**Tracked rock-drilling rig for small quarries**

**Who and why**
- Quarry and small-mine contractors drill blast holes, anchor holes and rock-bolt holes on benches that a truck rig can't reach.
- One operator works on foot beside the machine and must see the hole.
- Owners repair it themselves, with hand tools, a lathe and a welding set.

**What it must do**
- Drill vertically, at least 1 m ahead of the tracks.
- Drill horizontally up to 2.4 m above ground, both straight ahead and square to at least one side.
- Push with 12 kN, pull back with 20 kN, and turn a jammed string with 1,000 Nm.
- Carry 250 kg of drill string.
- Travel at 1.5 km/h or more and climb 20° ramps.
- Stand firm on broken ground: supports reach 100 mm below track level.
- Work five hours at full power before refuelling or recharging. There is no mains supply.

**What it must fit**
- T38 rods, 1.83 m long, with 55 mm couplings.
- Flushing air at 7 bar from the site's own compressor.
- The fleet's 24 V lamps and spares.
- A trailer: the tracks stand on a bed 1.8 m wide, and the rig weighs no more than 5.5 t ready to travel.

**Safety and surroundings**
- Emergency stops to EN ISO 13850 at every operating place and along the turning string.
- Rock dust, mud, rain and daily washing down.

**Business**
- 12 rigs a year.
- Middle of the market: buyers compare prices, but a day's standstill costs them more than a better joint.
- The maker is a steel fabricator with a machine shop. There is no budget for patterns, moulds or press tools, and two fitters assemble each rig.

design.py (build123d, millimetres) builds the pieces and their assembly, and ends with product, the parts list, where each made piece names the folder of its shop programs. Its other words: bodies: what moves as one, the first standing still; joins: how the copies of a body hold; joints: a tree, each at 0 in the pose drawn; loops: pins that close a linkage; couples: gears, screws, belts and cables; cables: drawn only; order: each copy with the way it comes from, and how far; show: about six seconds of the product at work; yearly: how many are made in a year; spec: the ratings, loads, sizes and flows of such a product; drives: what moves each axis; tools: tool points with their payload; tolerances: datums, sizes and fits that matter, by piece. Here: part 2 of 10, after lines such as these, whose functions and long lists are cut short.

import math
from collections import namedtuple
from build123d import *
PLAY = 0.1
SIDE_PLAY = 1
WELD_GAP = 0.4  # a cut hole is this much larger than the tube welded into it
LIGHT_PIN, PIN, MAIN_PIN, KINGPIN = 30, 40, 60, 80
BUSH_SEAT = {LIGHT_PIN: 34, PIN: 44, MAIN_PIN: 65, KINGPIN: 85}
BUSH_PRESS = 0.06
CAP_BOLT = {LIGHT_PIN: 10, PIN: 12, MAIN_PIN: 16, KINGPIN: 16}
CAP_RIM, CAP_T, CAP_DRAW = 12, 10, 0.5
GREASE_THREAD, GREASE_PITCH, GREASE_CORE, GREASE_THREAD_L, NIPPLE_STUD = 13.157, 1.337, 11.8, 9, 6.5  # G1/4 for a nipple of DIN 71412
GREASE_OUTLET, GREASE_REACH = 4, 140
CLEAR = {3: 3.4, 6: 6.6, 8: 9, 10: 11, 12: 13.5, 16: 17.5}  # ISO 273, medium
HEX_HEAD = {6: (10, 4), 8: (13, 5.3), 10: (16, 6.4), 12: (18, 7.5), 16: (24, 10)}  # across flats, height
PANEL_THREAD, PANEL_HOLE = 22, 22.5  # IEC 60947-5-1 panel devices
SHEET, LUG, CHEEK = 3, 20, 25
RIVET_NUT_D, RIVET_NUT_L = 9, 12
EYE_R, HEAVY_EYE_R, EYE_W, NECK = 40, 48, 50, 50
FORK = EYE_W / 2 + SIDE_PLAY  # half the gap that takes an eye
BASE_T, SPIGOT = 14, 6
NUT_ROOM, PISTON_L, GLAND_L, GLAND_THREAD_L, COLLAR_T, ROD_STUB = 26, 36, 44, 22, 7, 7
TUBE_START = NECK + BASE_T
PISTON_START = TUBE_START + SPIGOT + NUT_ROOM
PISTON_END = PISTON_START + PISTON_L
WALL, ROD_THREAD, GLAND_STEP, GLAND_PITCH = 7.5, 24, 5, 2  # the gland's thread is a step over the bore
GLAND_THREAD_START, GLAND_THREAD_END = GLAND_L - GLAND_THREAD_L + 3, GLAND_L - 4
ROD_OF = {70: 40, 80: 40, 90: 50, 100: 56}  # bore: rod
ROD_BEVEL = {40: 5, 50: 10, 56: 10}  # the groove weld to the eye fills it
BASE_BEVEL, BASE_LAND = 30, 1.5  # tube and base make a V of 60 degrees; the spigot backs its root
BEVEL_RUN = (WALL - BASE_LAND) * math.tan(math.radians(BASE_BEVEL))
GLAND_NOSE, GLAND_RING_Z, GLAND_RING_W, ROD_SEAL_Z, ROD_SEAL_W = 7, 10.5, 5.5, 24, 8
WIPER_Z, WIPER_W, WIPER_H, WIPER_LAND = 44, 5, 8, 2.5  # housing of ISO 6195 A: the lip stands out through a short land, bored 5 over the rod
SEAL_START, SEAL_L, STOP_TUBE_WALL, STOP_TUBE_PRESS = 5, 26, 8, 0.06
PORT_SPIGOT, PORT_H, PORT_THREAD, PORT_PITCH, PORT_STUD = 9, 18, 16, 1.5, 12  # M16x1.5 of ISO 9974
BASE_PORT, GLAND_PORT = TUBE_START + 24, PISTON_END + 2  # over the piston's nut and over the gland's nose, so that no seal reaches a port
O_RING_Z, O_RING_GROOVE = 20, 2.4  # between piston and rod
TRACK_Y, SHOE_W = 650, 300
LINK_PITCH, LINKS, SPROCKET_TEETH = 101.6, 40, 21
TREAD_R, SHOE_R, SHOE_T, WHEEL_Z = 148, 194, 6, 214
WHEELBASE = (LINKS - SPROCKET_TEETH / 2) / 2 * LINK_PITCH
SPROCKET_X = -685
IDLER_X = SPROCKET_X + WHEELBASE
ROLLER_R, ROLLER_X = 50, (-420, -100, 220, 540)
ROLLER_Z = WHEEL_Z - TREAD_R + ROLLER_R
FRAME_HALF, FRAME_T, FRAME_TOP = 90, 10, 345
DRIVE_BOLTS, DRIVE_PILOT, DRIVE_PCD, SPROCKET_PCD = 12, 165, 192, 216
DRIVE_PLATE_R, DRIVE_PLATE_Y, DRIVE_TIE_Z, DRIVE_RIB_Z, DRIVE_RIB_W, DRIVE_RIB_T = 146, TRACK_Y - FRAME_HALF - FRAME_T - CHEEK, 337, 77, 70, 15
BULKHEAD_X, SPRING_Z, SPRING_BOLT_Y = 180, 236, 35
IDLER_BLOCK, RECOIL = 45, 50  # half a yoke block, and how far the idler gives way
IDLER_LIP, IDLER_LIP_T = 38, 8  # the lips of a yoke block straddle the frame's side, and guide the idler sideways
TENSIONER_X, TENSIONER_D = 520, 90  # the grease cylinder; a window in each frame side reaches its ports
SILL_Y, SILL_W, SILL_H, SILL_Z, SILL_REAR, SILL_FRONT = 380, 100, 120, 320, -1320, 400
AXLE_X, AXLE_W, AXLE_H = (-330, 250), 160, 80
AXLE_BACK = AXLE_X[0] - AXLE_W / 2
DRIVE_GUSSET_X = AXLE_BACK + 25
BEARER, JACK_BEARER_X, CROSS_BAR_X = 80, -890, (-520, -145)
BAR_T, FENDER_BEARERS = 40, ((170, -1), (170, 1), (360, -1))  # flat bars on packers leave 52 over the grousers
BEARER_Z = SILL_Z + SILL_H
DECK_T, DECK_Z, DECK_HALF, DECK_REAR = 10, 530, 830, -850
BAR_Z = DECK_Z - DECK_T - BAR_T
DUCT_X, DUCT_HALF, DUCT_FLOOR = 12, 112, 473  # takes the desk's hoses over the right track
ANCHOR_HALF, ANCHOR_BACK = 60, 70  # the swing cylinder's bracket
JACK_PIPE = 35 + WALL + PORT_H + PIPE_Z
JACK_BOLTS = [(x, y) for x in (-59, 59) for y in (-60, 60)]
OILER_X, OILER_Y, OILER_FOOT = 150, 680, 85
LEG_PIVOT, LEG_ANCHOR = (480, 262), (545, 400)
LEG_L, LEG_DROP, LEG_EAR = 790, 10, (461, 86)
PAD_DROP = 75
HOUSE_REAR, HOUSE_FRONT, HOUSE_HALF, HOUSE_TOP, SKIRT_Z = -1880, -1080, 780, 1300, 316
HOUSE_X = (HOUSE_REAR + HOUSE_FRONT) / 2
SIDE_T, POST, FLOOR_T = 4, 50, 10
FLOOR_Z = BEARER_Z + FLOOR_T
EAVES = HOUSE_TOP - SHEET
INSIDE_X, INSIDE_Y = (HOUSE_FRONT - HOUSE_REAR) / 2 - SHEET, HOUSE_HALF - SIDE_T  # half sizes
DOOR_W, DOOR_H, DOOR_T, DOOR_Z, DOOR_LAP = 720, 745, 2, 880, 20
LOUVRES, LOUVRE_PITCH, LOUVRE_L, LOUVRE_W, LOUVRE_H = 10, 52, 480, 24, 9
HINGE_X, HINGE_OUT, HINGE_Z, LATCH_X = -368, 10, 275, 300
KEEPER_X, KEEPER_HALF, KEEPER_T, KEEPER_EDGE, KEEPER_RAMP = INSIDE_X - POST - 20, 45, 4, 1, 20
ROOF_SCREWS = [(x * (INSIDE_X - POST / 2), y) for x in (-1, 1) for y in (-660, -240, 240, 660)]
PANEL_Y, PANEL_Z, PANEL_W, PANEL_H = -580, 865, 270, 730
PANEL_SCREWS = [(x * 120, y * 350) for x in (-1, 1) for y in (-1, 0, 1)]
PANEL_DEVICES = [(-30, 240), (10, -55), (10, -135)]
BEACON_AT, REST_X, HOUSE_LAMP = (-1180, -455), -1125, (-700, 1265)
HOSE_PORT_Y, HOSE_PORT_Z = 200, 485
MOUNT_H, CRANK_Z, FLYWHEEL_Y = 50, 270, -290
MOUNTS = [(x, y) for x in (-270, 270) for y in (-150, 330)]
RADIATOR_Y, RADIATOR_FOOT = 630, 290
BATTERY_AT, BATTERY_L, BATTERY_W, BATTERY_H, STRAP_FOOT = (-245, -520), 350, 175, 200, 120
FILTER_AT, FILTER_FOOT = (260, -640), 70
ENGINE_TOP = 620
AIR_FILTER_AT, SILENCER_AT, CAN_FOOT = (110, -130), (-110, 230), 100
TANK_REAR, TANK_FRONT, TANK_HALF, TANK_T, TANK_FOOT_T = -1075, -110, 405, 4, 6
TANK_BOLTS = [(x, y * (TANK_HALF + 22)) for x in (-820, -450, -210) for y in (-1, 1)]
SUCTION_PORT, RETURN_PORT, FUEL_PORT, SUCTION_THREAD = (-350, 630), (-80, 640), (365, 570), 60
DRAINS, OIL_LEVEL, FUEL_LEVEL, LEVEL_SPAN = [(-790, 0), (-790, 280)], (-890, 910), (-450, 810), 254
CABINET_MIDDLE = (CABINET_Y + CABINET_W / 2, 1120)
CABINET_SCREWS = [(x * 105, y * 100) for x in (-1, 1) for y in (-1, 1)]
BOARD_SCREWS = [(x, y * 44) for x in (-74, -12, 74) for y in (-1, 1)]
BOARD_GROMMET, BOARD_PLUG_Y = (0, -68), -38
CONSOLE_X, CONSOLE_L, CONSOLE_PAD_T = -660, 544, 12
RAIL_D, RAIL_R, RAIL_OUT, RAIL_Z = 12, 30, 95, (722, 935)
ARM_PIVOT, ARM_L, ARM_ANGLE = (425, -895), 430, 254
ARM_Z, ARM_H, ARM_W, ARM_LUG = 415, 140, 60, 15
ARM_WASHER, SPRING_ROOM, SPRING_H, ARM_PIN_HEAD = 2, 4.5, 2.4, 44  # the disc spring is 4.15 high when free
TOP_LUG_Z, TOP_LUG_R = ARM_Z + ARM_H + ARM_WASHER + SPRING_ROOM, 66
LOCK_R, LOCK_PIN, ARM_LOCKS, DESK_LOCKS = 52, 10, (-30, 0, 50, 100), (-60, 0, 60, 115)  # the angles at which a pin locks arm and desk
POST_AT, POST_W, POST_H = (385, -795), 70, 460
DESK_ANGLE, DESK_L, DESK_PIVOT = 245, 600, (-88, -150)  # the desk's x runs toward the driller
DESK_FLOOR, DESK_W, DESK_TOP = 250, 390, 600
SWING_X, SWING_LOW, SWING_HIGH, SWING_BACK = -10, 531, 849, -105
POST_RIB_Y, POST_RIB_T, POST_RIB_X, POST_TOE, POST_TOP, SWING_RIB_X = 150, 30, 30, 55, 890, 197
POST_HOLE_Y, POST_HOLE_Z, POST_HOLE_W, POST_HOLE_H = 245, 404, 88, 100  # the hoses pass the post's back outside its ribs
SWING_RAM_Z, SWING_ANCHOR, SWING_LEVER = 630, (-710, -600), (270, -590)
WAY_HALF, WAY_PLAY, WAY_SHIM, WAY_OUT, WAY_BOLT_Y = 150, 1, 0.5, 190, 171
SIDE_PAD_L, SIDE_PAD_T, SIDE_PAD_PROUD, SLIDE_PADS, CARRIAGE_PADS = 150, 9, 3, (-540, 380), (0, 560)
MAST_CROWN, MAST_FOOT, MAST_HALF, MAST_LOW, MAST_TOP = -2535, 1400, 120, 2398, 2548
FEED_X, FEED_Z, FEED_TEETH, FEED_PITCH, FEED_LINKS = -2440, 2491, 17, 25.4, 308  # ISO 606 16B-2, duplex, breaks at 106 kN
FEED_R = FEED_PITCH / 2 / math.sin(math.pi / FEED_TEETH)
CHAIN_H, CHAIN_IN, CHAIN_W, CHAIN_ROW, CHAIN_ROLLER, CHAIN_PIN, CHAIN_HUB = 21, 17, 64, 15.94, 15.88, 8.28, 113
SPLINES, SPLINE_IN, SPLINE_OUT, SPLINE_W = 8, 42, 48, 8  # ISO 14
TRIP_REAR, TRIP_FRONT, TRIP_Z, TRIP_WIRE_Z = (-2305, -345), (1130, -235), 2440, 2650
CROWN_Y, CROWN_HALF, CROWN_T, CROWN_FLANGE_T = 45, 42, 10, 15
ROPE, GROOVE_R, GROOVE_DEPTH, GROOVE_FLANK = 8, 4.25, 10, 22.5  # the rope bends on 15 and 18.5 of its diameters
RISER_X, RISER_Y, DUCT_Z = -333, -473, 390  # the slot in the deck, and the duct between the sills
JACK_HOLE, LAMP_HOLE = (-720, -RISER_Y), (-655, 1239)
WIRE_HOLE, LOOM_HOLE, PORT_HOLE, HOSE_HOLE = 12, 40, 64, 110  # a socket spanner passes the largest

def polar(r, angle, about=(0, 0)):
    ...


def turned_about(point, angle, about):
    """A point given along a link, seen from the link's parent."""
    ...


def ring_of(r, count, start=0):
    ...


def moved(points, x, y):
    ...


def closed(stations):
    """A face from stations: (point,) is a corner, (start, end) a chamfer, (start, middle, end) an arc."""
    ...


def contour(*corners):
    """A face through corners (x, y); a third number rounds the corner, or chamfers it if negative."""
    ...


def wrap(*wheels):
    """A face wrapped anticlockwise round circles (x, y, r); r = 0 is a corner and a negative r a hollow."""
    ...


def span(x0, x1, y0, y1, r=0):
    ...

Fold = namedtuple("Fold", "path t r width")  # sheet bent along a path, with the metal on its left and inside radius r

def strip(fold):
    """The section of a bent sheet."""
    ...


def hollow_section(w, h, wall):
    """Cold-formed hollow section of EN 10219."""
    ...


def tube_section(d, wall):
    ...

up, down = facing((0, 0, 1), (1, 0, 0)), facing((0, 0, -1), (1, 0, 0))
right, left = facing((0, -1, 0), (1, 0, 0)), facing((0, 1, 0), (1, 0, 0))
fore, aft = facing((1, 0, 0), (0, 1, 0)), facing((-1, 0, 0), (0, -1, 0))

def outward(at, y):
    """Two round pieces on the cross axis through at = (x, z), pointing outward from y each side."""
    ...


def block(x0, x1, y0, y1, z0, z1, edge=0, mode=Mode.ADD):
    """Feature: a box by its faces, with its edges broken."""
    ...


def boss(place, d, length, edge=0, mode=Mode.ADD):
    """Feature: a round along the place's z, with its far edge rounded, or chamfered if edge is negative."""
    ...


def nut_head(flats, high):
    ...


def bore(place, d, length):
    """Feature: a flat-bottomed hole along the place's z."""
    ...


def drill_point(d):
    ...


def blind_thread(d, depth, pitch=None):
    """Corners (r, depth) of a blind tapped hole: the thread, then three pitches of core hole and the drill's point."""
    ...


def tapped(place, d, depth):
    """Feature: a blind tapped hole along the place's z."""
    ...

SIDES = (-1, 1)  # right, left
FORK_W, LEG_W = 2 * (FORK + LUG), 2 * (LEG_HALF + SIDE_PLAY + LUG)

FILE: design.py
# ---------------------------------------------------------------- families of pieces
def revolved(*corners):
    """A turned piece from the corners (r, z) of its half section."""
    with BuildPart() as part:
        with BuildSketch(Plane.XZ):
            add(contour(*corners))
        revolve(axis=Axis.Z)
    return part.part


def sleeve(outside, inside, length, edge=1):
    return revolved((inside / 2, 0, -edge), (outside / 2, 0, -edge), (outside / 2, length, -edge), (inside / 2, length, -edge))


def grease_way(outlet):
    """Feature: from a nipple's thread in the head, along the pin and out through its side at z = outlet."""
    thread, core, depth = GREASE_THREAD / 2, GREASE_CORE / 2, CAP_T + outlet + GREASE_OUTLET
    corners = [(0, 0), (thread, 0), (thread, GREASE_THREAD_L), (core, GREASE_THREAD_L), (core, depth), (0, depth + drill_point(GREASE_CORE))]
    add(up(z=-CAP_T) * Solid.revolve(Plane.XZ * contour(*corners), 360, Axis.Z), mode=Mode.SUBTRACT)
    bore(fore(z=outlet), GREASE_OUTLET, KINGPIN)


def pin_outline(d, width):
    r, head, length = (d - PLAY) / 2, d / 2 + CAP_RIM, width - CAP_DRAW
    return [(0, -CAP_T), (head, -CAP_T, -2), (head, 0), (r, 0), (r, length, -1), *[(x, length - z) for x, z in blind_thread(CAP_BOLT[d], 2 * CAP_BOLT[d])]]


def pivot_pin(d, width):
    """Headed pin; a bolt in its tail draws the cap, and with it both ears, against the head."""
    with BuildPart() as part:
        add(revolved(*pin_outline(d, width)))
        grease_way(min(width / 2, GREASE_REACH))
    return part.part


def pin_cap(d):
    hole, rim = CLEAR[CAP_BOLT[d]] / 2, d / 2 + CAP_RIM
    return revolved((hole, 0), (rim, 0), (rim, CAP_T, -2), (hole, CAP_T))


def bush(d, length):
    return sleeve(BUSH_SEAT[d] + BUSH_PRESS, d, length, 0.5)


def barrel(ram):
    """Honed cold-drawn tube, bevelled for the base's weld, threaded for the gland and drilled for the two port bosses."""
    end, r = PISTON_END + ram.stroke + GLAND_L, ram.bore / 2
    mouth = end - GLAND_THREAD_L
    with BuildPart() as part:
        with BuildSketch(Plane.XZ):
            add(contour((r, TUBE_START), (r + BASE_LAND, TUBE_START), (ram.radius, TUBE_START + BEVEL_RUN), (ram.radius, end, -1), (r + GLAND_STEP / 2, end), (r + GLAND_STEP / 2, mouth), (r, mouth - 4)))
        revolve(axis=Axis.Z)
        for z in (BASE_PORT, GLAND_PORT + ram.stroke):
            bore(fore(z=z), PORT_SPIGOT, ram.radius + 1)
    return part.part


def piston_rod(ram):
    """Tempered bar, chromed; z = 0 is the piston's far face."""
    r, end = ram.rod / 2, ram.closed - NECK - PISTON_START
    return revolved((0, -NUT_ROOM), (ROD_THREAD / 2, -NUT_ROOM, -1.5), (ROD_THREAD / 2, PISTON_L), (r, PISTON_L, -1.5), (r, end, -ROD_BEVEL[ram.rod]), (0, end))


def stop_tube(ram):
    """Pressed on the rod behind the piston, it meets the gland at the end of the axis's range."""
    return sleeve(ram.rod + 2 * STOP_TUBE_WALL, ram.rod - STOP_TUBE_PRESS, ram.tube)


def cylinder_base(bore_d):
    r, rim = (bore_d - 0.2) / 2, bore_d / 2 + WALL
    return revolved((0, NECK), (rim, NECK, -3), (rim, TUBE_START - BEVEL_RUN), (bore_d / 2 + BASE_LAND, TUBE_START), (r, TUBE_START), (r, TUBE_START + SPIGOT, -1), (0, TUBE_START + SPIGOT))


def piston(bore_d):
    r, hole, groove = (bore_d - 0.4) / 2, (ROD_THREAD + PLAY) / 2, ROD_THREAD / 2 + O_RING_GROOVE
    return revolved((hole, 0), (r, 0, -1), (r, SEAL_START), (bore_d / 2 - 5, SEAL_START), (bore_d / 2 - 5, SEAL_START + SEAL_L), (r, SEAL_START + SEAL_L),
                    (r, PISTON_L, -1), (hole, PISTON_L), (hole, O_RING_Z + 4), (groove, O_RING_Z + 4), (groove, O_RING_Z), (hole, O_RING_Z))


def gland(bore_d):
    """Screws into the barrel: a slim nose that stops the piston and lets the oil round to it, O-ring groove outside, grooves for rod seal and wiper inside, two spanner holes."""
    rod, r, rim = ROD_OF[bore_d] / 2, (bore_d - 0.2) / 2, bore_d / 2 + WALL
    hole, thread, top = rod + 0.1, (bore_d + GLAND_STEP) / 2, GLAND_L + COLLAR_T
    start, end, nose = GLAND_THREAD_START, GLAND_THREAD_END, rod + STOP_TUBE_WALL
    with BuildPart() as part:
        with BuildSketch(Plane.XZ):
            add(contour((hole, 0, -0.5), (nose, 0, -0.5), (nose, GLAND_NOSE), (r, GLAND_NOSE, -0.5), (r, start), (thread, start, -1), (thread, end), (thread - 1.5, end), (thread - 1.5, GLAND_L),
                        (rim, GLAND_L), (rim, top, -2), (hole, top)))
            add(span(bore_d / 2 - O_RING_GROOVE, rim, GLAND_RING_Z, GLAND_RING_Z + GLAND_RING_W), mode=Mode.SUBTRACT)
            add(span(0, rod + 5, ROD_SEAL_Z, ROD_SEAL_Z + ROD_SEAL_W), mode=Mode.SUBTRACT)
            add(span(0, rod + 4, WIPER_Z, WIPER_Z + WIPER_W), mode=Mode.SUBTRACT)
            add(span(0, rod + WIPER_LAND, WIPER_Z, top), mode=Mode.SUBTRACT)
        revolve(axis=Axis.Z)
        for side in SIDES:
            bore(down(side * (rim - 9), 0, top), 6, 5)
    return part.part


def piston_seal(bore_d):
    """Compact set: a guide ring and a back-up ring on each side of the rubber. Drawn free, like all seals: the bore squeezes it by a sixth."""
    r, middle = bore_d / 2, SEAL_L / 2
    half = [(r - 5, middle - 0.2), (r - 0.02, middle - 0.2), (r - 0.02, 6.5), (r - 0.6, 6), (r - 0.02, 5.5), (r - 0.02, 3), (r + 1, 1.5)]
    return revolved(*[(x, middle - z) for x, z in half], *[(x, middle + z) for x, z in half[::-1]])


def rod_seal(rod):
    """U-cup with its lips toward the oil."""
    r = rod / 2
    return revolved((r + 0.6, 0), (r + 1.5, 0), (r + 2.5, 3), (r + 3.5, 0), (r + 4.4, 0), (r + 5, 1.3), (r + 4.8, 7), (r + 0.2, 7), (r - 1, 1.3))


def wiper(rod):
    """Snap-in wiper: its body lies in the groove, and its scraping lip stands proud of the gland."""
    r = rod / 2
    return revolved((r + 0.6, 0), (r + 4, 0), (r + 4, WIPER_W), (r + 2, WIPER_W), (r + 0.2, WIPER_H), (r - 0.4, WIPER_H - 0.3), (r + 0.6, WIPER_W))


def gland_ring(bore_d):
    """O-ring of 3 mm cord, squeezed a fifth, with its back-up ring on the dry side."""
    inside, r = bore_d / 2 - 2.4, bore_d / 2
    return revolved((inside, 0, -0.8), (r + 0.6, 0, -0.8), (r + 0.6, 2.2), (r - 0.2, 3), (r - 0.02, 3.2), (r - 0.02, 4.5), (inside, 4.5))


def grommet(hole):
    """Rubber ring in a hole of the house front."""
    r, lip = hole / 2, 1 if hole < 20 else 1.5
    inside, rim = r - 2 * lip, r + lip
    return revolved((inside, -2), (rim, -2, -1), (rim, 0), (r, 0), (r, SHEET), (rim, SHEET), (rim, SHEET + 2, -1), (inside, SHEET + 2))


def hex_bolt(d, length):
    flats, high = HEX_HEAD[d]
    with BuildPart() as part:
        with BuildSketch(Plane.XZ):
            add(contour((0, 0), (flats * 0.58, 0), (flats * 0.58, high * 0.85), (flats / 2, high), (0, high)))
        revolve(axis=Axis.Z)
        with BuildSketch():
            RegularPolygon(flats / 2, 6, major_radius=False)
        extrude(amount=high, mode=Mode.INTERSECT)
        boss(down(), d, length)
    return part.part


def socket_screw(d, length, head, key, socket_top):
    """A screw from the corners of its head, with a hexagon socket."""
    with BuildPart() as part:
        with BuildSketch(Plane.XZ):
            add(contour((0, -length), (d / 2, -length), *head, (0, socket_top)))
        revolve(axis=Axis.Z)
        with BuildSketch(Plane.XY.offset(socket_top)):
            RegularPolygon(key / 2, 6, major_radius=False)
        extrude(amount=-0.4 * d, mode=Mode.SUBTRACT)
    return part.part


def button_screw(d, length):
    return socket_screw(d, length, [(d / 2, 0), (0.875 * d, 0), (0.875 * d, 0.08 * d), (0.72 * d, 0.35 * d), (0.42 * d, 0.55 * d)], 2 * d / 3, 0.55 * d)


def hex_nut(d, flats, high):
    with BuildPart() as part:
        with BuildSketch():
            RegularPolygon(flats / 2, 6, major_radius=False)
            Circle(d / 2, mode=Mode.SUBTRACT)
        extrude(amount=high)
    return part.part


def toothed(teeth, tip, root, seat):
    """A sprocket's outline: a round seat for each roller, opening toward the tips."""
    step = 360 / teeth
    mouth = math.degrees(seat / (root + seat))
    return closed([station for k in range(teeth) for station in (
        (polar(root + 0.7 * seat, k * step - 0.95 * mouth), polar(root, k * step), polar(root + 0.7 * seat, k * step + 0.95 * mouth)),
        (polar(tip, (k + 0.42) * step), polar(tip, (k + 0.5) * step), polar(tip, (k + 0.58) * step)))])


def chain_wheel(hole):
    """Duplex sprocket for the feed chain, centred on z = 0."""
    with BuildPart() as part:
        for side in SIDES:
            with BuildSketch(Plane.XY.offset(side * CHAIN_ROW)):
                add(toothed(FEED_TEETH, FEED_R + 6, FEED_R - 8, 8))
            extrude(amount=CHAIN_IN / 2 - 0.4, both=True)
        boss(up(z=-EYE_W / 2), CHAIN_HUB, EYE_W)
        bore(up(z=-EYE_W), hole, 2 * EYE_W)
    return part.part


def spline_corners(play=0):
    """Straight-sided spline, the first tooth on +x."""
    half = (SPLINE_W - play) / 2
    flank = [(math.sqrt(((d - play) / 2) ** 2 - half**2), half) for d in (SPLINE_IN, SPLINE_OUT)]
    return [turned_about(corner, 360 / SPLINES * k, (0, 0)) for k in range(SPLINES) for corner in (*[(x, -y) for x, y in flank], *flank[::-1])]


def dovetail(x=0, play=0):
    """A side pad of a guide: it lies in a pocket of the spacer and bears on the rail's edge."""
    face, half = WAY_HALF + WAY_PLAY, SIDE_PAD_L / 2 + play
    return contour((x - half + 5, face), (x + half - 5, face), (x + half, face + SIDE_PAD_T), (x - half, face + SIDE_PAD_T))


def tank_socket(thread):
    """Threaded socket, welded into a hole 12 larger than its thread."""
    r, seat = thread / 2, (thread + 12 - WELD_GAP) / 2
    return revolved((r, -TANK_T), (seat, -TANK_T, -0.5), (seat, 0), (r + 16, 0), (r + 16, 12, -1), (r, 12))


def sheave_outline(r):
    hub, hole = CROWN_HALF - CROWN_T - SIDE_PLAY, BUSH_SEAT[LIGHT_PIN] / 2
    return [(hole, -hub, -0.5), (27, -hub, -1), (27, -15), (r, -15, -1), (r, 15, -1), (27, 15), (27, hub, -1), (hole, hub, -0.5)]


def sheave(r):
    """Rope sheave with a long hub for its bush; the groove is round to 0.53 of the rope, and opens at 45 degrees."""
    middle = r - GROOVE_DEPTH + GROOVE_R
    with BuildPart() as part:
        with BuildSketch(Plane.XZ):
            add(contour(*sheave_outline(r)))
            add(wrap((middle, 0, GROOVE_R), *[(middle + 10, side * 10 * math.tan(math.radians(GROOVE_FLANK)), GROOVE_R) for side in SIDES]), mode=Mode.SUBTRACT)
        revolve(axis=Axis.Z)
    return part.part


def trip_bracket(reach, hook):
    """L-shaped arm on the mast's side that holds one end of the trip wire."""
    out, top = -reach - MAST_HALF, TRIP_WIRE_Z - TRIP_Z
    with BuildPart() as part:
        with BuildSketch():
            add(contour((0, -5), (30, -5), (45, 0), (out + 14, 0, 6), (out + 14, top + 16, 6), (out - 14, top + 16, 6), (out - 14, 28, 30), (45, 28), (30, 40), (0, 40)))
            with Locations((out, top)):
                Circle(hook / 2, mode=Mode.SUBTRACT)
        extrude(amount=LUG)
    return part.part


def guard_rail(d, r, *points):
    """Round bar bent through points, with one radius."""
    with BuildPart() as part:
        with BuildLine() as way:
            FilletPolyline(*points, radius=r)
        with BuildSketch(Plane(origin=points[0], z_dir=Vector(points[1]) - Vector(points[0]))):
            Circle(d / 2)
        sweep(path=way.wire())
    return part.part


CONSOLE_RAIL = [(-CONSOLE_L / 2 - SHEET - RAIL_D / 2, 60, 0), (-CONSOLE_L / 2 - SHEET - RAIL_D / 2, -RAIL_OUT, 0), (CONSOLE_L / 2 + SHEET + RAIL_D / 2, -RAIL_OUT, 0), (CONSOLE_L / 2 + SHEET + RAIL_D / 2, 60, 0)]
DESK_RAIL_Z, DESK_RAIL_OUT, DESK_STAY_Z, DESK_STAY_IN = 665, 440, 420, 45
DESK_STAY = [(DESK_RAIL_OUT, 0, DESK_RAIL_Z - RAIL_D / 2), (DESK_RAIL_OUT, 0, DESK_STAY_Z), (DESK_W, 0, DESK_STAY_Z)]
DESK_RAIL = [(x, y, z) for y, order in ((SHEET + RAIL_D / 2, 1), (-DESK_L - SHEET - RAIL_D / 2, -1)) for x, z in ((60, 560), (130, DESK_RAIL_Z), (DESK_RAIL_OUT, DESK_RAIL_Z))[::order]]


# ---------------------------------------------------------------- crawler
def make_track_frame_side():  # Carries the roller axles; the idler's blocks slide in the slot, and gun and spanner reach the tensioner through the front window.
    with BuildPart() as part:
        with BuildSketch():
            add(contour((-485, 85, 20), (720, 85, 40), (880, 150, 20), (880, 280, 20), (720, 330, 60), (-485, 330, 20)))
            add(span(IDLER_X - IDLER_BLOCK - RECOIL - 5, 900, WHEEL_Z - 25, WHEEL_Z + 25, 5), mode=Mode.SUBTRACT)
            add(span(-60, 120, 205, 275, 30), mode=Mode.SUBTRACT)
            add(span(TENSIONER_X - 70, TENSIONER_X + 70, SPRING_Z - 38, SPRING_Z + 38, 30), mode=Mode.SUBTRACT)
            with Locations(*[(x, ROLLER_Z) for x in ROLLER_X]):
                Circle(CLEAR[16] / 2, mode=Mode.SUBTRACT)
        extrude(amount=FRAME_T)
    return part.part


TRACK_FRAME_ROOF_FOLD = Fold([(FRAME_HALF, 295), (FRAME_HALF, FRAME_TOP), (-FRAME_HALF, FRAME_TOP), (-FRAME_HALF, 295)], t=8, r=12, width=1050)


def make_track_frame_roof():
    with BuildPart() as part:
        with BuildSketch():
            add(strip(TRACK_FRAME_ROOF_FOLD))
        extrude(amount=TRACK_FRAME_ROOF_FOLD.width)
    return part.part


def make_chain_slide():  # The chain's upper run rides on it
    with BuildPart() as part:
        with BuildSketch():
            add(span(-400, 520, -50, 50, 10))
        extrude(amount=15)
    return part.part


def make_track_bulkhead():  # Takes the recoil spring's thrust
    with BuildPart() as part:
        with BuildSketch():
            add(span(-FRAME_HALF, FRAME_HALF, 182, 290))
            with Locations((-SPRING_BOLT_Y, SPRING_Z), (SPRING_BOLT_Y, SPRING_Z)):
                Circle(CLEAR[12] / 2, mode=Mode.SUBTRACT)
        extrude(amount=LUG)
    return part.part


def make_drive_plate():  # Flange for the final drive
    with BuildPart() as part:
        with BuildSketch():
            back, nose, step = AXLE_BACK - SPROCKET_X, DRIVE_GUSSET_X + 25 - SPROCKET_X, SILL_Z - AXLE_H - WHEEL_Z
            add(wrap((0, 0, DRIVE_PLATE_R), (nose, -DRIVE_PLATE_R, 0), (nose, step, 0), (back, step, 0), (back, DRIVE_PLATE_R, 0), (-85, DRIVE_PLATE_R - 20, 20)))
            with Locations((ROLLER_X[0] - SPROCKET_X, ROLLER_Z - WHEEL_Z)):
                Circle(40 / 2, mode=Mode.SUBTRACT)  # a socket reaches the roller's bolt
            Circle(DRIVE_PILOT / 2, mode=Mode.SUBTRACT)
            with Locations(*ring_of(DRIVE_PCD / 2, DRIVE_BOLTS)):
                Circle(CLEAR[12] / 2, mode=Mode.SUBTRACT)
        extrude(amount=CHEEK)
    return part.part


def make_drive_tie():  # Ties the drive plate's upper edge to the sill, against the chain's pull
    with BuildPart() as part:
        with BuildSketch():
            add(contour((SPROCKET_X - 140, SILL_Y + SILL_W / 2), (AXLE_BACK, SILL_Y + SILL_W / 2), (AXLE_BACK, DRIVE_PLATE_Y), (SPROCKET_X - 85, DRIVE_PLATE_Y)))
        extrude(amount=DRIVE_RIB_T)
    return part.part


def make_drive_rib():  # Stiffens the drive plate's lower edge, and guards the motor
    with BuildPart() as part:
        with BuildSketch():
            add(contour((SPROCKET_X - 40, DRIVE_PLATE_Y), (SPROCKET_X - 40, DRIVE_PLATE_Y - 40, 15), (SPROCKET_X + 40, DRIVE_PLATE_Y - DRIVE_RIB_W, 60),
                        *[(DRIVE_GUSSET_X + 25, y) for y in (DRIVE_PLATE_Y - DRIVE_RIB_W, DRIVE_PLATE_Y)]))
        extrude(amount=DRIVE_RIB_T)
    return part.part


def make_drive_gusset():  # From the rib up to the axle beam
    foot, top = DRIVE_RIB_Z + DRIVE_RIB_T, SILL_Z - AXLE_H
    with BuildPart() as part:
        with BuildSketch():
            add(contour((DRIVE_PLATE_Y, foot), (DRIVE_PLATE_Y, top), (SILL_Y - SILL_W / 2, top), (SILL_Y - SILL_W / 2, top - 15), (DRIVE_PLATE_Y - DRIVE_RIB_W + 6, foot)))
        extrude(amount=DRIVE_RIB_T)
    return part.part


def shoe_place(k):
    run = WHEELBASE / LINK_PITCH
    s = (k + 0.375) % (LINKS / 2)
    return Rot(0, 0, 180 * (k >= LINKS / 2)) * Pos((min(s, run) - run / 2) * LINK_PITCH, 0) * Rot(0, 0, max(s - run, 0) * 720 / SPROCKET_TEETH)


def make_track_chain():  # Link pins and bushes are left out
    with BuildPart() as shoe:
        with BuildSketch(Plane.XY.offset(-SHOE_W / 2)):
            add(span(-49, 49, -SHOE_R - SHOE_T, -SHOE_R))
            for x in (-34, 0, 34):
                add(contour((x - 3, -WHEEL_Z), (x + 3, -WHEEL_Z), (x + 7, -SHOE_R - 1), (x - 7, -SHOE_R - 1)))
        extrude(amount=SHOE_W)
        for x, z in ((x, z) for x in (-17, 17) for z in (-32, 32)):
            add(right(x, -SHOE_R - SHOE_T, z) * nut_head(16, 8))
    with BuildPart() as part:
        for z in (-45, 18):
            with BuildSketch(Plane.XY.offset(z)):
                SlotCenterToCenter(WHEELBASE, 2 * SHOE_R + 4)
                SlotCenterToCenter(WHEELBASE, 2 * TREAD_R, mode=Mode.SUBTRACT)
            extrude(amount=27)
        add([shoe_place(k) * shoe.part for k in range(LINKS)])
    return part.part


FINAL_DRIVE_MOTOR_M12 = [up(x, y, -100) for x, y in ring_of(DRIVE_PCD / 2, DRIVE_BOLTS)]


def make_final_drive_motor():
    with BuildPart() as part:
        boss(down(z=-85), 2 * 108, 15)
        boss(down(z=-100), DRIVE_PILOT - 0.25, 130, -12)
        boss(up(z=-85), 150, 45)
        boss(up(z=-40), 100, 120)
        boss(up(z=40), 130, 40)
        for x in (-35, 35):
            boss(down(x, 0, -230), 30, 14)
        for place in FINAL_DRIVE_MOTOR_M12:
            bore(place, 12, 15)
    return part.part


FINAL_DRIVE_HUB_M12 = [down(x, y, -15) for x, y in ring_of(SPROCKET_PCD / 2, DRIVE_BOLTS)]


def make_final_drive_hub():
    with BuildPart() as part:
        boss(up(z=-80), 190, 200, -8)
        boss(up(z=-35), 240, 20)
        bore(up(z=-80), 150.2, 40.2)
        bore(up(z=-40), 100.1, 80)
        bore(up(z=39.9), 131, 40.3)
        for x, y in ring_of(55, 2, 90):
            boss(up(x, y, 120), 24, 4)
        for place in FINAL_DRIVE_HUB_M12:
            bore(place, 12, 20)
    return part.part


def make_track_sprocket():
    with BuildPart() as part:
        with BuildSketch():
            add(toothed(SPROCKET_TEETH, SHOE_R - 0.02, 156, 16))
            Circle(190.1 / 2, mode=Mode.SUBTRACT)
            with Locations(*ring_of(SPROCKET_PCD / 2, DRIVE_BOLTS)):
                Circle(CLEAR[12] / 2, mode=Mode.SUBTRACT)
        extrude(amount=15, both=True)
    return part.part


def make_idler_wheel():
    with BuildPart() as part:
        with BuildSketch(Plane.XZ):
            add(contour((20.05, -45), (48, -45), (54, -10), (122, -10), (130, -45), (TREAD_R, -45), (TREAD_R, -16), (165, -13), (165, 13), (TREAD_R, 16), (TREAD_R, 45), (130, 45), (122, 10), (54, 10), (48, 45), (20.05, 45)))
        revolve(axis=Axis.Z)
    return part.part


IDLER_YOKE_M12 = [fore(BULKHEAD_X + LUG - IDLER_X, y, SPRING_Z - WHEEL_Z) for y in (-SPRING_BOLT_Y, SPRING_BOLT_Y)]
IDLER_YOKE_PORTS = outward((TENSIONER_X - IDLER_X, SPRING_Z - WHEEL_Z), TENSIONER_D / 2 + 8)


def make_idler_yoke():
    with BuildPart() as part:
        back, rise, reach = BULKHEAD_X + LUG - IDLER_X, SPRING_Z - WHEEL_Z, FRAME_HALF + FRAME_T + SIDE_PLAY + IDLER_LIP_T
        boss(right(y=50), 40, 100)
        for near, far in ((-reach, -45.5), (45.5, reach)):
            block(-IDLER_BLOCK, IDLER_BLOCK, near, far, -24.8, 24.8)
        for side in SIDES:
            for near in (FRAME_HALF - SIDE_PLAY - IDLER_LIP_T, FRAME_HALF + FRAME_T + SIDE_PLAY):
                block(-IDLER_BLOCK, IDLER_BLOCK, *sorted((side * near, side * (near + IDLER_LIP_T))), -IDLER_LIP, IDLER_LIP, 1)
        for near, far in ((-80, -52), (52, 80)):
            block(-200, -40, near, far, -20, 35)
        block(-215, -185, -80, 80, -20, 68, 4)
        boss(fore(back, 0, rise), 55, -back - 200)
        boss(fore(back, 0, rise), 100, 30)
        boss(fore(TENSIONER_X - IDLER_X - 60, 0, rise), TENSIONER_D, 125, -5)
        boss(fore(TENSIONER_X - IDLER_X - 75, 0, rise), 100, 15)
        for port in IDLER_YOKE_PORTS:
            boss(port * down(), 30, 20)
            bore(port * down(), PORT_THREAD, PORT_STUD + 4)
        for k in range(5):
            add(fore(back + 30 + 47.25 * k, 0, rise) * sleeve(98, 40, 26, 7))  # the spring's coils
        for place in IDLER_YOKE_M12:
            tapped(place, 12, 22)
    return part.part


def make_tensioner_valve():  # Grease is pumped in at its nipple, and let out by slackening it
    with BuildPart() as part:
        boss(down(), PORT_THREAD, PORT_STUD)
        add(nut_head(19, 16))
        add(revolved((0, 16), (2.9, 16), (2.9, 22), (3.25, 23), (2.5, 26.5), (0, 26.5)))
    return part.part


ROLLER_AXLE_M16 = (down(z=FRAME_HALF), up(z=-FRAME_HALF))


def make_roller_axle():
    with BuildPart() as part:
        boss(up(z=-FRAME_HALF), 36, 2 * FRAME_HALF)
        for place in (up(z=66.5), down(z=-66.5)):
            boss(place, 60, FRAME_HALF - 66.5)
        for place in ROLLER_AXLE_M16:
            tapped(place, 16, 26)
    return part.part


def make_roller_shell():
    with BuildPart() as part:
        with BuildSketch(Plane.XZ):
            add(contour((18.05, -66), (62, -66), (62, -52), (ROLLER_R, -47), (ROLLER_R, 47), (62, 52), (62, 66), (18.05, 66)))
        revolve(axis=Axis.Z)
    return part.part


# ---------------------------------------------------------------- chassis
def make_sill():
    with BuildPart() as part:
        with BuildSketch():
            add(hollow_section(SILL_W, SILL_H, 8))
        extrude(amount=SILL_FRONT - SILL_REAR)
    return part.part


def make_axle_beam():
    with BuildPart() as part:
        with BuildSketch():
            add(hollow_section(AXLE_H, AXLE_W, 8))
        extrude(amount=2 * (TRACK_Y - FRAME_HALF - FRAME_T))
    return part.part


def make_deck_bearer():
    with BuildPart() as part:
        with BuildSketch():
            add(hollow_section(BEARER, BEARER, 6))
        extrude(amount=2 * DECK_HALF - 60)
    return part.part


def make_cross_bar():
    with BuildPart() as part:
        with BuildSketch():
            Rectangle(BEARER, BAR_T)
        extrude(amount=2 * DECK_HALF - 60)
    return part.part


def make_fender_bearer():  # Two of them also carry the console arm
    with BuildPart() as part:
        with BuildSketch():
            Rectangle(BEARER, BAR_T)
        extrude(amount=DECK_HALF - SILL_Y + SILL_W / 2)
    return part.part


def make_bearer_packer():
    with BuildPart() as part:
        with BuildSketch():
            Rectangle(BEARER, BAR_Z - BEARER_Z)
        extrude(amount=SILL_W)
    return part.part


HOSE_DUCT_FOLD = Fold([(-DUCT_HALF, DECK_Z - DECK_T), (-DUCT_HALF, DUCT_FLOOR), (DUCT_HALF, DUCT_FLOOR), (DUCT_HALF, DECK_Z - DECK_T)], t=4, r=6, width=DECK_HALF - SILL_Y)


def make_hose_duct():
    with BuildPart() as part:
        with BuildSketch():
            add(strip(HOSE_DUCT_FOLD))
        extrude(amount=HOSE_DUCT_FOLD.width)
    return part.part


def make_cross_tube():
    with BuildPart() as part:
        with BuildSketch():
            add(tube_section(60, 6))
        extrude(amount=2 * SILL_Y - LEG_W)
    return part.part


def make_deck():  # Two fenders and the floor under the tank.
    with BuildPart() as part:
        with BuildSketch():
            add(contour((HOUSE_FRONT, -440), (DECK_REAR, -440, 20), (DECK_REAR, -DECK_HALF, 20), (220, -DECK_HALF), (220, -330, 20), (SWING_BACK, -330, 20), (SWING_BACK, 330, 20), (340, 330, 20), (340, DECK_HALF, 20), (DECK_REAR, DECK_HALF, 20), (DECK_REAR, 440, 20), (HOUSE_FRONT, 440)))
            add([Pos(HOUSE_FRONT, s * HOSE_PORT_Y) * span(-10, 20, -60, 60, 5) for s in SIDES], mode=Mode.SUBTRACT)
            add(span(RISER_X - 144, RISER_X + 144, RISER_Y - 26, RISER_Y + 24, 8), mode=Mode.SUBTRACT)
            with Locations(SWING_ANCHOR):
                Circle(80 / 2, mode=Mode.SUBTRACT)
            with Locations(JACK_HOLE, *DRAINS):
                Circle(60 / 2, mode=Mode.SUBTRACT)
            with Locations(*TANK_BOLTS, (OILER_X - OILER_FOOT, OILER_Y), (OILER_X + OILER_FOOT, OILER_Y)):
                Circle(10 / 2, mode=Mode.SUBTRACT)  # tapped
        extrude(amount=DECK_T)
    return part.part


def make_deck_edge():
    with BuildPart() as part:
        with BuildSketch():
            add(span(DECK_REAR + 20, DUCT_X - DUCT_HALF, DECK_Z - 35, DECK_Z - DECK_T))
        extrude(amount=6)
    return part.part


def make_sill_end():
    with BuildPart() as part:
        with BuildSketch():
            add(span(-78, 78, 195, 450, 10))
        extrude(amount=LUG)
    return part.part


def make_leg_bracket():
    with BuildPart() as part:
        with BuildSketch():
            add(wrap((SILL_FRONT + LUG, 205, 0), (*LEG_PIVOT, 50), (*LEG_ANCHOR, 42), (SILL_FRONT + LUG, 442, 0)))
            with Locations(LEG_PIVOT, LEG_ANCHOR):
                Circle(PIN / 2, mode=Mode.SUBTRACT)
        extrude(amount=LUG)
    return part.part


def make_jack_shelf():
    with BuildPart() as part:
        with BuildSketch():
            add(span(-75, 75, -95, 95))
            add(span(-44, 44, -150, 44, 43), mode=Mode.SUBTRACT)
            with Locations((0, JACK_PIPE)):
                Circle(22 / 2, mode=Mode.SUBTRACT)
            with Locations(*JACK_BOLTS):
                Circle(12 / 2, mode=Mode.SUBTRACT)  # tapped
        extrude(amount=LUG)
    return part.part


def make_post_back():  # Back of the swing post.
    with BuildPart() as part:
        with BuildSketch():
            add(contour((-SILL_Y + SILL_W / 2, SILL_Z), (SILL_Y - SILL_W / 2, SILL_Z), (SILL_Y - SILL_W / 2, 500), (190, 560, 30), (190, POST_TOP, 8), (-190, POST_TOP, 8), (-190, 560, 30), (-SILL_Y + SILL_W / 2, 500)))
            with Locations(*[(s * POST_HOLE_Y, POST_HOLE_Z) for s in SIDES]):
                RectangleRounded(POST_HOLE_W, POST_HOLE_H, 36, mode=Mode.SUBTRACT)
        extrude(amount=LUG)
    return part.part


def make_post_lug():
    with BuildPart() as part:
        with BuildSketch():
            add(wrap((SWING_BACK + LUG - SWING_X, -POST_RIB_Y, 0), (0, 0, 66), (SWING_BACK + LUG - SWING_X, POST_RIB_Y, 0)))
            Circle(KINGPIN / 2, mode=Mode.SUBTRACT)
        extrude(amount=CHEEK)
    return part.part


def make_post_rib():  # Takes the boom's moment down to the sole, and is deepest at its foot.
    with BuildPart() as part:
        with BuildSketch():
            add(contour((SWING_BACK + LUG, SILL_Z + LUG), (POST_TOE, SILL_Z + LUG), (POST_TOE, 450, 60), (POST_RIB_X, 560, 200), (POST_RIB_X, 680, 200), (-30, POST_TOP - 10, 15), (SWING_BACK + LUG, POST_TOP - 10)))
        extrude(amount=POST_RIB_T)
    return part.part

def make_post_sole():  # Ties the post's foot to both sills and the front axle beam
    with BuildPart() as part:
        with BuildSketch():
            add(contour(*[(x, s * y) for s in SIDES for x, y in ((SWING_BACK + LUG, SILL_Y - SILL_W / 2), (AXLE_X[1] - 30, SILL_Y - SILL_W / 2))[::-s]]))
        extrude(amount=LUG)
    return part.part


def make_anchor_lug():  # Holds the swing cylinder's base.
    with BuildPart() as part:
        with BuildSketch():
            add(wrap((0, 0, 42), (-25, ANCHOR_HALF, 0), (-ANCHOR_BACK, ANCHOR_HALF, 0), (-ANCHOR_BACK, -ANCHOR_HALF, 0), (-25, -ANCHOR_HALF, 0)))
            Circle(PIN / 2, mode=Mode.SUBTRACT)
        extrude(amount=LUG)
    return part.part


def make_anchor_web():
    with BuildPart() as part:
        with BuildSketch():
            add(span(-ANCHOR_HALF, ANCHOR_HALF, DECK_Z, SWING_RAM_Z + 56))
        extrude(amount=LUG)
    return part.part


def make_anchor_gusset():  # A beam from the deck bearer to the cross bar, which takes the swing cylinder's 54 kN off web and lugs
    tail, nose, lugs, top = JACK_BEARER_X - BEARER / 2 + 10, CROSS_BAR_X[0] + BEARER / 2 - 10, SWING_ANCHOR[0] - 25, SWING_RAM_Z + 56
    with BuildPart() as part:
        with BuildSketch():
            add(contour((tail, DECK_Z - DECK_T), (DECK_REAR, DECK_Z - DECK_T), (DECK_REAR, DECK_Z), (nose, DECK_Z), (nose, DECK_Z + 18), (lugs + 110, DECK_Z + 52, 60),
                        (lugs, DECK_Z + 62, 20), (lugs, top, 8), (SWING_ANCHOR[0] - ANCHOR_BACK - LUG, top, 8), (tail, DECK_Z + 15)))
        extrude(amount=LUG)
    return part.part


def make_arm_web():  # Hangs the console arm's lugs on the ends of two fender bearers.
    with BuildPart() as part:
        with BuildSketch():
            start = FENDER_BEARERS[0][0] - BEARER / 2
            add(contour((start, BAR_Z), (start + BEARER, BAR_Z), (330, ARM_Z - 27, 20), (485, ARM_Z - 27, 10), (485, TOP_LUG_Z), (start, TOP_LUG_Z)))
        extrude(amount=ARM_LUG)
    return part.part


def make_post_foot():  # Foot of the post, and upper lug of the console arm.
    with BuildPart() as part:
        with BuildSketch():
            add(wrap((*ARM_PIVOT, TOP_LUG_R), (POST_AT[0] + 75, POST_AT[1] + 35, 15), (POST_AT[0] - 60, POST_AT[1] + 35, 15), (230, -DECK_HALF - 10, 15)))
            with Locations(ARM_PIVOT):
                Circle(ARM_PIN_HEAD / 2, mode=Mode.SUBTRACT)
            with Locations(*[polar(LOCK_R, ARM_ANGLE + turn, ARM_PIVOT) for turn in ARM_LOCKS]):
                Circle(CLEAR[LOCK_PIN] / 2, mode=Mode.SUBTRACT)
        extrude(amount=ARM_LUG)
    return part.part


def make_arm_lug():
    with BuildPart() as part:
        with BuildSketch():
            add(wrap((0, 0, 42), (52, -ARM_PIVOT[1] - DECK_HALF - ARM_LUG, 0), (-75, -ARM_PIVOT[1] - DECK_HALF - ARM_LUG, 0)))
            Circle(LIGHT_PIN / 2, mode=Mode.SUBTRACT)
        extrude(amount=ARM_LUG)
    return part.part


def make_console_post():
    with BuildPart() as part:
        with BuildSketch():
            add(hollow_section(POST_W, POST_W, 4))
        extrude(amount=POST_H)
    return part.part


def make_post_cap():
    with BuildPart() as part:
        with BuildSketch():
            add(wrap((0, 0, 56), (-95, 0, 26)))
            with Locations((-95, 0)):
                Circle(22 / 2, mode=Mode.SUBTRACT)
            Circle(12 / 2, mode=Mode.SUBTRACT)
        extrude(amount=10)
    return part.part


# ---------------------------------------------------------------- legs
def make_leg_side():
    with BuildPart() as part:
        with BuildSketch():
            add(wrap((0, 0, 48), (230, -8, 50), (LEG_L, 0, 48), (620, 118, -80), (*LEG_EAR, 42), (385, 58, -22)))
            with Locations((0, 0), (LEG_L, 0)):
                Circle(BUSH_SEAT[PIN] / 2, mode=Mode.SUBTRACT)
            with Locations(LEG_EAR):
                Circle(PIN / 2, mode=Mode.SUBTRACT)
        extrude(amount=LUG)
    return part.part


def make_leg_web():
    with BuildPart() as part:
        with BuildSketch():
            add(span(0, LEG_L - 120, -FORK, FORK))
        extrude(amount=10)
    return part.part


def make_leg_tube():  # Joins the two bushes of a pivot, and holds their grease
    return sleeve(60, BUSH_SEAT[PIN] + 2, 2 * FORK)


PAD_SOLE_FOLD = Fold([(-85, -PAD_DROP), (85, -PAD_DROP), (125, -PAD_DROP + 25)], t=12, r=20, width=230)


def make_pad_sole():
    with BuildPart() as part:
        with BuildSketch():
            add(strip(PAD_SOLE_FOLD))
        extrude(amount=PAD_SOLE_FOLD.width)
    return part.part


def make_pad_ear():
    with BuildPart() as part:
        with BuildSketch():
            add(wrap((-70, 12 - PAD_DROP, 0), (72, 12 - PAD_DROP, 0), (8, 28, 52)))
            Circle(PIN / 2, mode=Mode.SUBTRACT)
        extrude(amount=LUG)
    return part.part


def make_jack_flange():
    with BuildPart() as part:
        with BuildSketch():
            add(span(-73, 73, -85, 85, 10))
            Circle((85 + WELD_GAP) / 2, mode=Mode.SUBTRACT)
            with Locations((0, JACK_PIPE)):
                Circle(16 / 2, mode=Mode.SUBTRACT)
            with Locations(*JACK_BOLTS):
                Circle(CLEAR[12] / 2, mode=Mode.SUBTRACT)
        extrude(amount=CHEEK)
    return part.part


def make_jack_foot():
    with BuildPart() as part:
        with BuildSketch():
            add(Face(Wire.make_circle(75)))
        extrude(amount=LUG)
    return part.part


# ---------------------------------------------------------------- engine house
def make_house_floor():
    with BuildPart() as part:
        with BuildSketch():
            add(span(-INSIDE_X, INSIDE_X, -INSIDE_Y, INSIDE_Y))
            add([Pos(INSIDE_X, s * HOSE_PORT_Y) * span(-20, 10, -60, 60, 5) for s in SIDES], mode=Mode.SUBTRACT)
            with Locations(*MOUNTS, (-RADIATOR_FOOT, RADIATOR_Y), (RADIATOR_FOOT, RADIATOR_Y), *moved([(-FILTER_FOOT, 0), (FILTER_FOOT, 0)], *FILTER_AT)):
                Circle(10 / 2, mode=Mode.SUBTRACT)  # tapped
            with Locations(*moved([(-STRAP_FOOT, 0), (STRAP_FOOT, 0)], *BATTERY_AT)):
                Circle(8 / 2, mode=Mode.SUBTRACT)  # tapped
        extrude(amount=FLOOR_T)
    return part.part


def make_house_side():
    with BuildPart() as part:
        with BuildSketch():
            add(contour((HOUSE_REAR, BEARER_Z - 4), (SILL_REAR, SKIRT_Z), (HOUSE_FRONT, SKIRT_Z), (HOUSE_FRONT, EAVES), (HOUSE_REAR, EAVES)))
            add(Pos(HOUSE_X, DOOR_Z) * span(DOOR_LAP - DOOR_W / 2, DOOR_W / 2 - DOOR_LAP, DOOR_LAP - DOOR_H / 2, DOOR_H / 2 - DOOR_LAP, 15), mode=Mode.SUBTRACT)
        extrude(amount=SIDE_T)
    return part.part


HOUSE_BELLY_FOLD = Fold([(HOUSE_REAR + 8, BEARER_Z - 6), (SILL_REAR - 10, SKIRT_Z), (HOUSE_FRONT - SHEET, SKIRT_Z)], t=4, r=6, width=2 * INSIDE_Y)


def make_house_belly():
    with BuildPart() as part:
        with BuildSketch():
            add(strip(HOUSE_BELLY_FOLD))
        extrude(amount=HOUSE_BELLY_FOLD.width)
    return part.part


def make_house_front():
    with BuildPart() as part:
        with BuildSketch():
            add(span(-INSIDE_Y, INSIDE_Y, SKIRT_Z, EAVES))
            add(span(-SILL_Y - SILL_W / 2 - 0.5, -SILL_Y + SILL_W / 2 + 0.5, SKIRT_Z - 1, BEARER_Z + 0.5), mode=Mode.SUBTRACT)
            add(span(SILL_Y - SILL_W / 2 - 0.5, SILL_Y + SILL_W / 2 + 0.5, SKIRT_Z - 1, BEARER_Z + 0.5), mode=Mode.SUBTRACT)
            add(Pos(PANEL_Y, PANEL_Z) * span(-100, 100, -325, 325, 15), mode=Mode.SUBTRACT)
            with Locations((-HOSE_PORT_Y, HOSE_PORT_Z), (HOSE_PORT_Y, HOSE_PORT_Z), SUCTION_PORT, RETURN_PORT):
                Circle(HOSE_HOLE / 2, mode=Mode.SUBTRACT)
            with Locations(FUEL_PORT):
                Circle(PORT_HOLE / 2, mode=Mode.SUBTRACT)
            with Locations(LAMP_HOLE):
                Circle(WIRE_HOLE / 2, mode=Mode.SUBTRACT)
            with Locations(*moved([BOARD_GROMMET], *CABINET_MIDDLE)):
                Circle(LOOM_HOLE / 2, mode=Mode.SUBTRACT)
            with Locations(*moved(CABINET_SCREWS, *CABINET_MIDDLE)):
                Circle(CLEAR[6] / 2, mode=Mode.SUBTRACT)
            with Locations(*moved(PANEL_SCREWS, PANEL_Y, PANEL_Z), HOUSE_LAMP):
                Circle(RIVET_NUT_D / 2, mode=Mode.SUBTRACT)
            with Locations(*moved(BOARD_SCREWS, *CABINET_MIDDLE)):
                Circle(3 / 2, mode=Mode.SUBTRACT)  # tapped
        extrude(amount=SHEET)
    return part.part


def make_house_rear():  # Slotted for the cooling air, with the exhaust's outlet
    with BuildPart() as part:
        with BuildSketch():
            add(span(-INSIDE_Y, INSIDE_Y, BEARER_Z, EAVES))
            with Locations((SILENCER_AT[1], FLOOR_Z + MOUNT_H + ENGINE_TOP + 85)):
                Circle(70 / 2, mode=Mode.SUBTRACT)
            with Locations((0, 800)):
                with GridLocations(330, 28, 4, 18):
                    Rectangle(280, 11, mode=Mode.SUBTRACT)
        extrude(amount=SHEET)
    return part.part


def make_house_post():
    with BuildPart() as part:
        with BuildSketch():
            add(hollow_section(POST, POST, 3))
        extrude(amount=EAVES - FLOOR_Z)
    return part.part


def make_roof_rail():
    with BuildPart() as part:
        with BuildSketch():
            add(hollow_section(POST, POST, 3))
        extrude(amount=2 * (INSIDE_Y - POST))
        for y in sorted({y for _, y in ROOF_SCREWS}):
            bore(right(0, POST, y + INSIDE_Y - POST), RIVET_NUT_D, POST * 0.7)
        bore(aft(POST, HOUSE_LAMP[1] - EAVES + POST / 2, INSIDE_Y - POST - HOUSE_LAMP[0]), 12, POST * 0.7)  # for the lamp's stud
    return part.part


def make_roof():
    with BuildPart() as part:
        with BuildSketch():
            add(span(HOUSE_REAR - HOUSE_X, HOUSE_FRONT - HOUSE_X, -HOUSE_HALF, HOUSE_HALF, 4))
            with Locations(*ROOF_SCREWS):
                Circle(CLEAR[6] / 2, mode=Mode.SUBTRACT)
            with Locations((BEACON_AT[0] - HOUSE_X, BEACON_AT[1])):
                Circle(PANEL_HOLE / 2, mode=Mode.SUBTRACT)
        extrude(amount=SHEET)
    return part.part


def make_mast_rest():  # Transport fork on the roof.
    with BuildPart() as part:
        with BuildSketch():
            add(contour((-135, 0), (135, 0), (178, 75, 30), (178, 200, 10), (152, 200, 10), (146, 128, 8), (100, 128, 8), (70, 52, 60), (-70, 52, 60), (-100, 128, 8), (-146, 128, 8), (-152, 200, 10), (-178, 200, 10), (-178, 75, 30)))
        extrude(amount=LUG)
    return part.part


def louvre_hood(floor):
    """The room under a louvre, rising from floor; it is open toward -y."""
    half, crest = LOUVRE_L / 2, LOUVRE_L / 2 - LOUVRE_H
    base = [(-half, -LOUVRE_W / 2, floor), (half, -LOUVRE_W / 2, floor), (half, LOUVRE_W / 2, floor), (-half, LOUVRE_W / 2, floor)]
    top = [(-crest, -LOUVRE_W / 2, floor + LOUVRE_H), (crest, -LOUVRE_W / 2, floor + LOUVRE_H)]
    sides = (base, [base[0], base[1], top[1], top[0]], [base[1], base[2], top[1]], [base[2], base[3], top[0], top[1]], [base[3], base[0], top[0]])
    return Solid(Shell([Face(Wire.make_polygon(side)) for side in sides])).fix()


def make_door():
    with BuildPart() as part:
        with BuildSketch():
            Rectangle(DOOR_W, DOOR_H)
            with Locations((LATCH_X, 0)):
                Circle(PANEL_HOLE / 2, mode=Mode.SUBTRACT)
        extrude(amount=DOOR_T)
        with GridLocations(0, LOUVRE_PITCH, 1, LOUVRES):
            add(louvre_hood(DOOR_T))
            add(louvre_hood(0), mode=Mode.SUBTRACT)
    return part.part


def make_cooler_door():  # Its slots let the cooling air out
    with BuildPart() as part:
        with BuildSketch():
            add(span(-DOOR_W / 2, DOOR_W / 2, -DOOR_H / 2, DOOR_H / 2))
            with Locations((LATCH_X, 0)):
                Circle(PANEL_HOLE / 2, mode=Mode.SUBTRACT)
            with GridLocations(243, 18, 2, 35):
                Rectangle(228, 11, mode=Mode.SUBTRACT)
        extrude(amount=DOOR_T)
    return part.part


def make_rivet_nut():  # Drawn as sold, without the bulge that setting raises behind the sheet
    return revolved((3, 0), (RIVET_NUT_D / 2, 0), (RIVET_NUT_D / 2, -RIVET_NUT_L), (3, -RIVET_NUT_L))


def make_hinge_leaf():  # Its pin runs along y.
    with BuildPart() as part:
        for y in (-30, 15.2):
            boss(left(y=y), 16, 14.8)
            block(-26, 0, y, y + 14.8, -HINGE_OUT, -HINGE_OUT + 4)
            block(-6, 2, y, y + 14.8, -HINGE_OUT, 0)
        block(-26, -9, -30, 30, -HINGE_OUT, -HINGE_OUT + 3)
        boss(left(y=-30), 8, 60)
    return part.part


def make_hinge_strap():
    with BuildPart() as part:
        boss(left(y=-15), 16, 30)
        with BuildSketch(Plane.XY.offset(DOOR_T - HINGE_OUT)):
            add(contour((9, -15), (30, -24), (85, -14, 12), (85, 14, 12), (30, 24), (9, 15)))
        extrude(amount=5)
        block(0, 14, -15, 15, -5, 0)
        with BuildSketch(Plane.XZ):
            add(contour((0, 0), (-2, 7), polar(16, 126)))
        extrude(amount=15, both=True)
        bore(left(y=-16), 8.1, 32)
    return part.part


def make_latch_housing():
    with BuildPart() as part:
        block(-30, 30, -32, 32, 0, 6, 2)
        boss(down(), PANEL_THREAD, 16)
        bore(down(z=7), 12.1, 25)
    return part.part


LATCH_HANDLE_M6 = [up(z=-23.7)]


def make_latch_handle():
    with BuildPart() as part:
        boss(down(z=14), 12, 31)
        block(-9, 9, -24, 24, 6.1, 20, 3)
        boss(down(z=-16.1), 18, 4)
        block(-4, 4, -4, 4, -23.7, -20)  # square for the cam
        for place in LATCH_HANDLE_M6:
            tapped(place, 6, 14)
    return part.part


def make_latch_cam():
    with BuildPart() as part:
        with BuildSketch():
            add(wrap((0, 0, 12), (34, 0, 10)))
            add(span(-4.15, 4.15, -4.15, 4.15), mode=Mode.SUBTRACT)
        extrude(amount=4)
    return part.part


def make_latch_keeper():  # The cam turns behind it, and its ramp draws the door in
    run = (KEEPER_T - KEEPER_EDGE) / math.tan(math.radians(KEEPER_RAMP))
    with BuildPart() as part:
        with BuildSketch(Plane.XZ):
            add(contour((KEEPER_X, 0), (INSIDE_X - POST, 0), (INSIDE_X - POST, KEEPER_T), (KEEPER_X + run, KEEPER_T), (KEEPER_X, KEEPER_EDGE)))
        extrude(amount=KEEPER_HALF, both=True)
    return part.part


def make_front_panel():
    with BuildPart() as part:
        with BuildSketch():
            add(span(-PANEL_W / 2, PANEL_W / 2, -PANEL_H / 2, PANEL_H / 2, 4))
            with Locations(*PANEL_SCREWS):
                Circle(CLEAR[6] / 2, mode=Mode.SUBTRACT)
            with Locations(*PANEL_DEVICES):
                Circle(PANEL_HOLE / 2, mode=Mode.SUBTRACT)
        extrude(amount=DOOR_T)
    return part.part


def make_engine_monitor():
    with BuildPart() as part:
        block(-58, 58, -42, 42, 0, 30, 4)
        block(-40, 10, -25, 25, 25, 31, mode=Mode.SUBTRACT)
        boss(down(), PANEL_THREAD, 25)
    return part.part


def make_master_switch():
    with BuildPart() as part:
        boss(up(), 40, 10, -2)
        block(-5, 5, -20, 20, 10, 28, 2)
        boss(down(), PANEL_THREAD, 45)
    return part.part
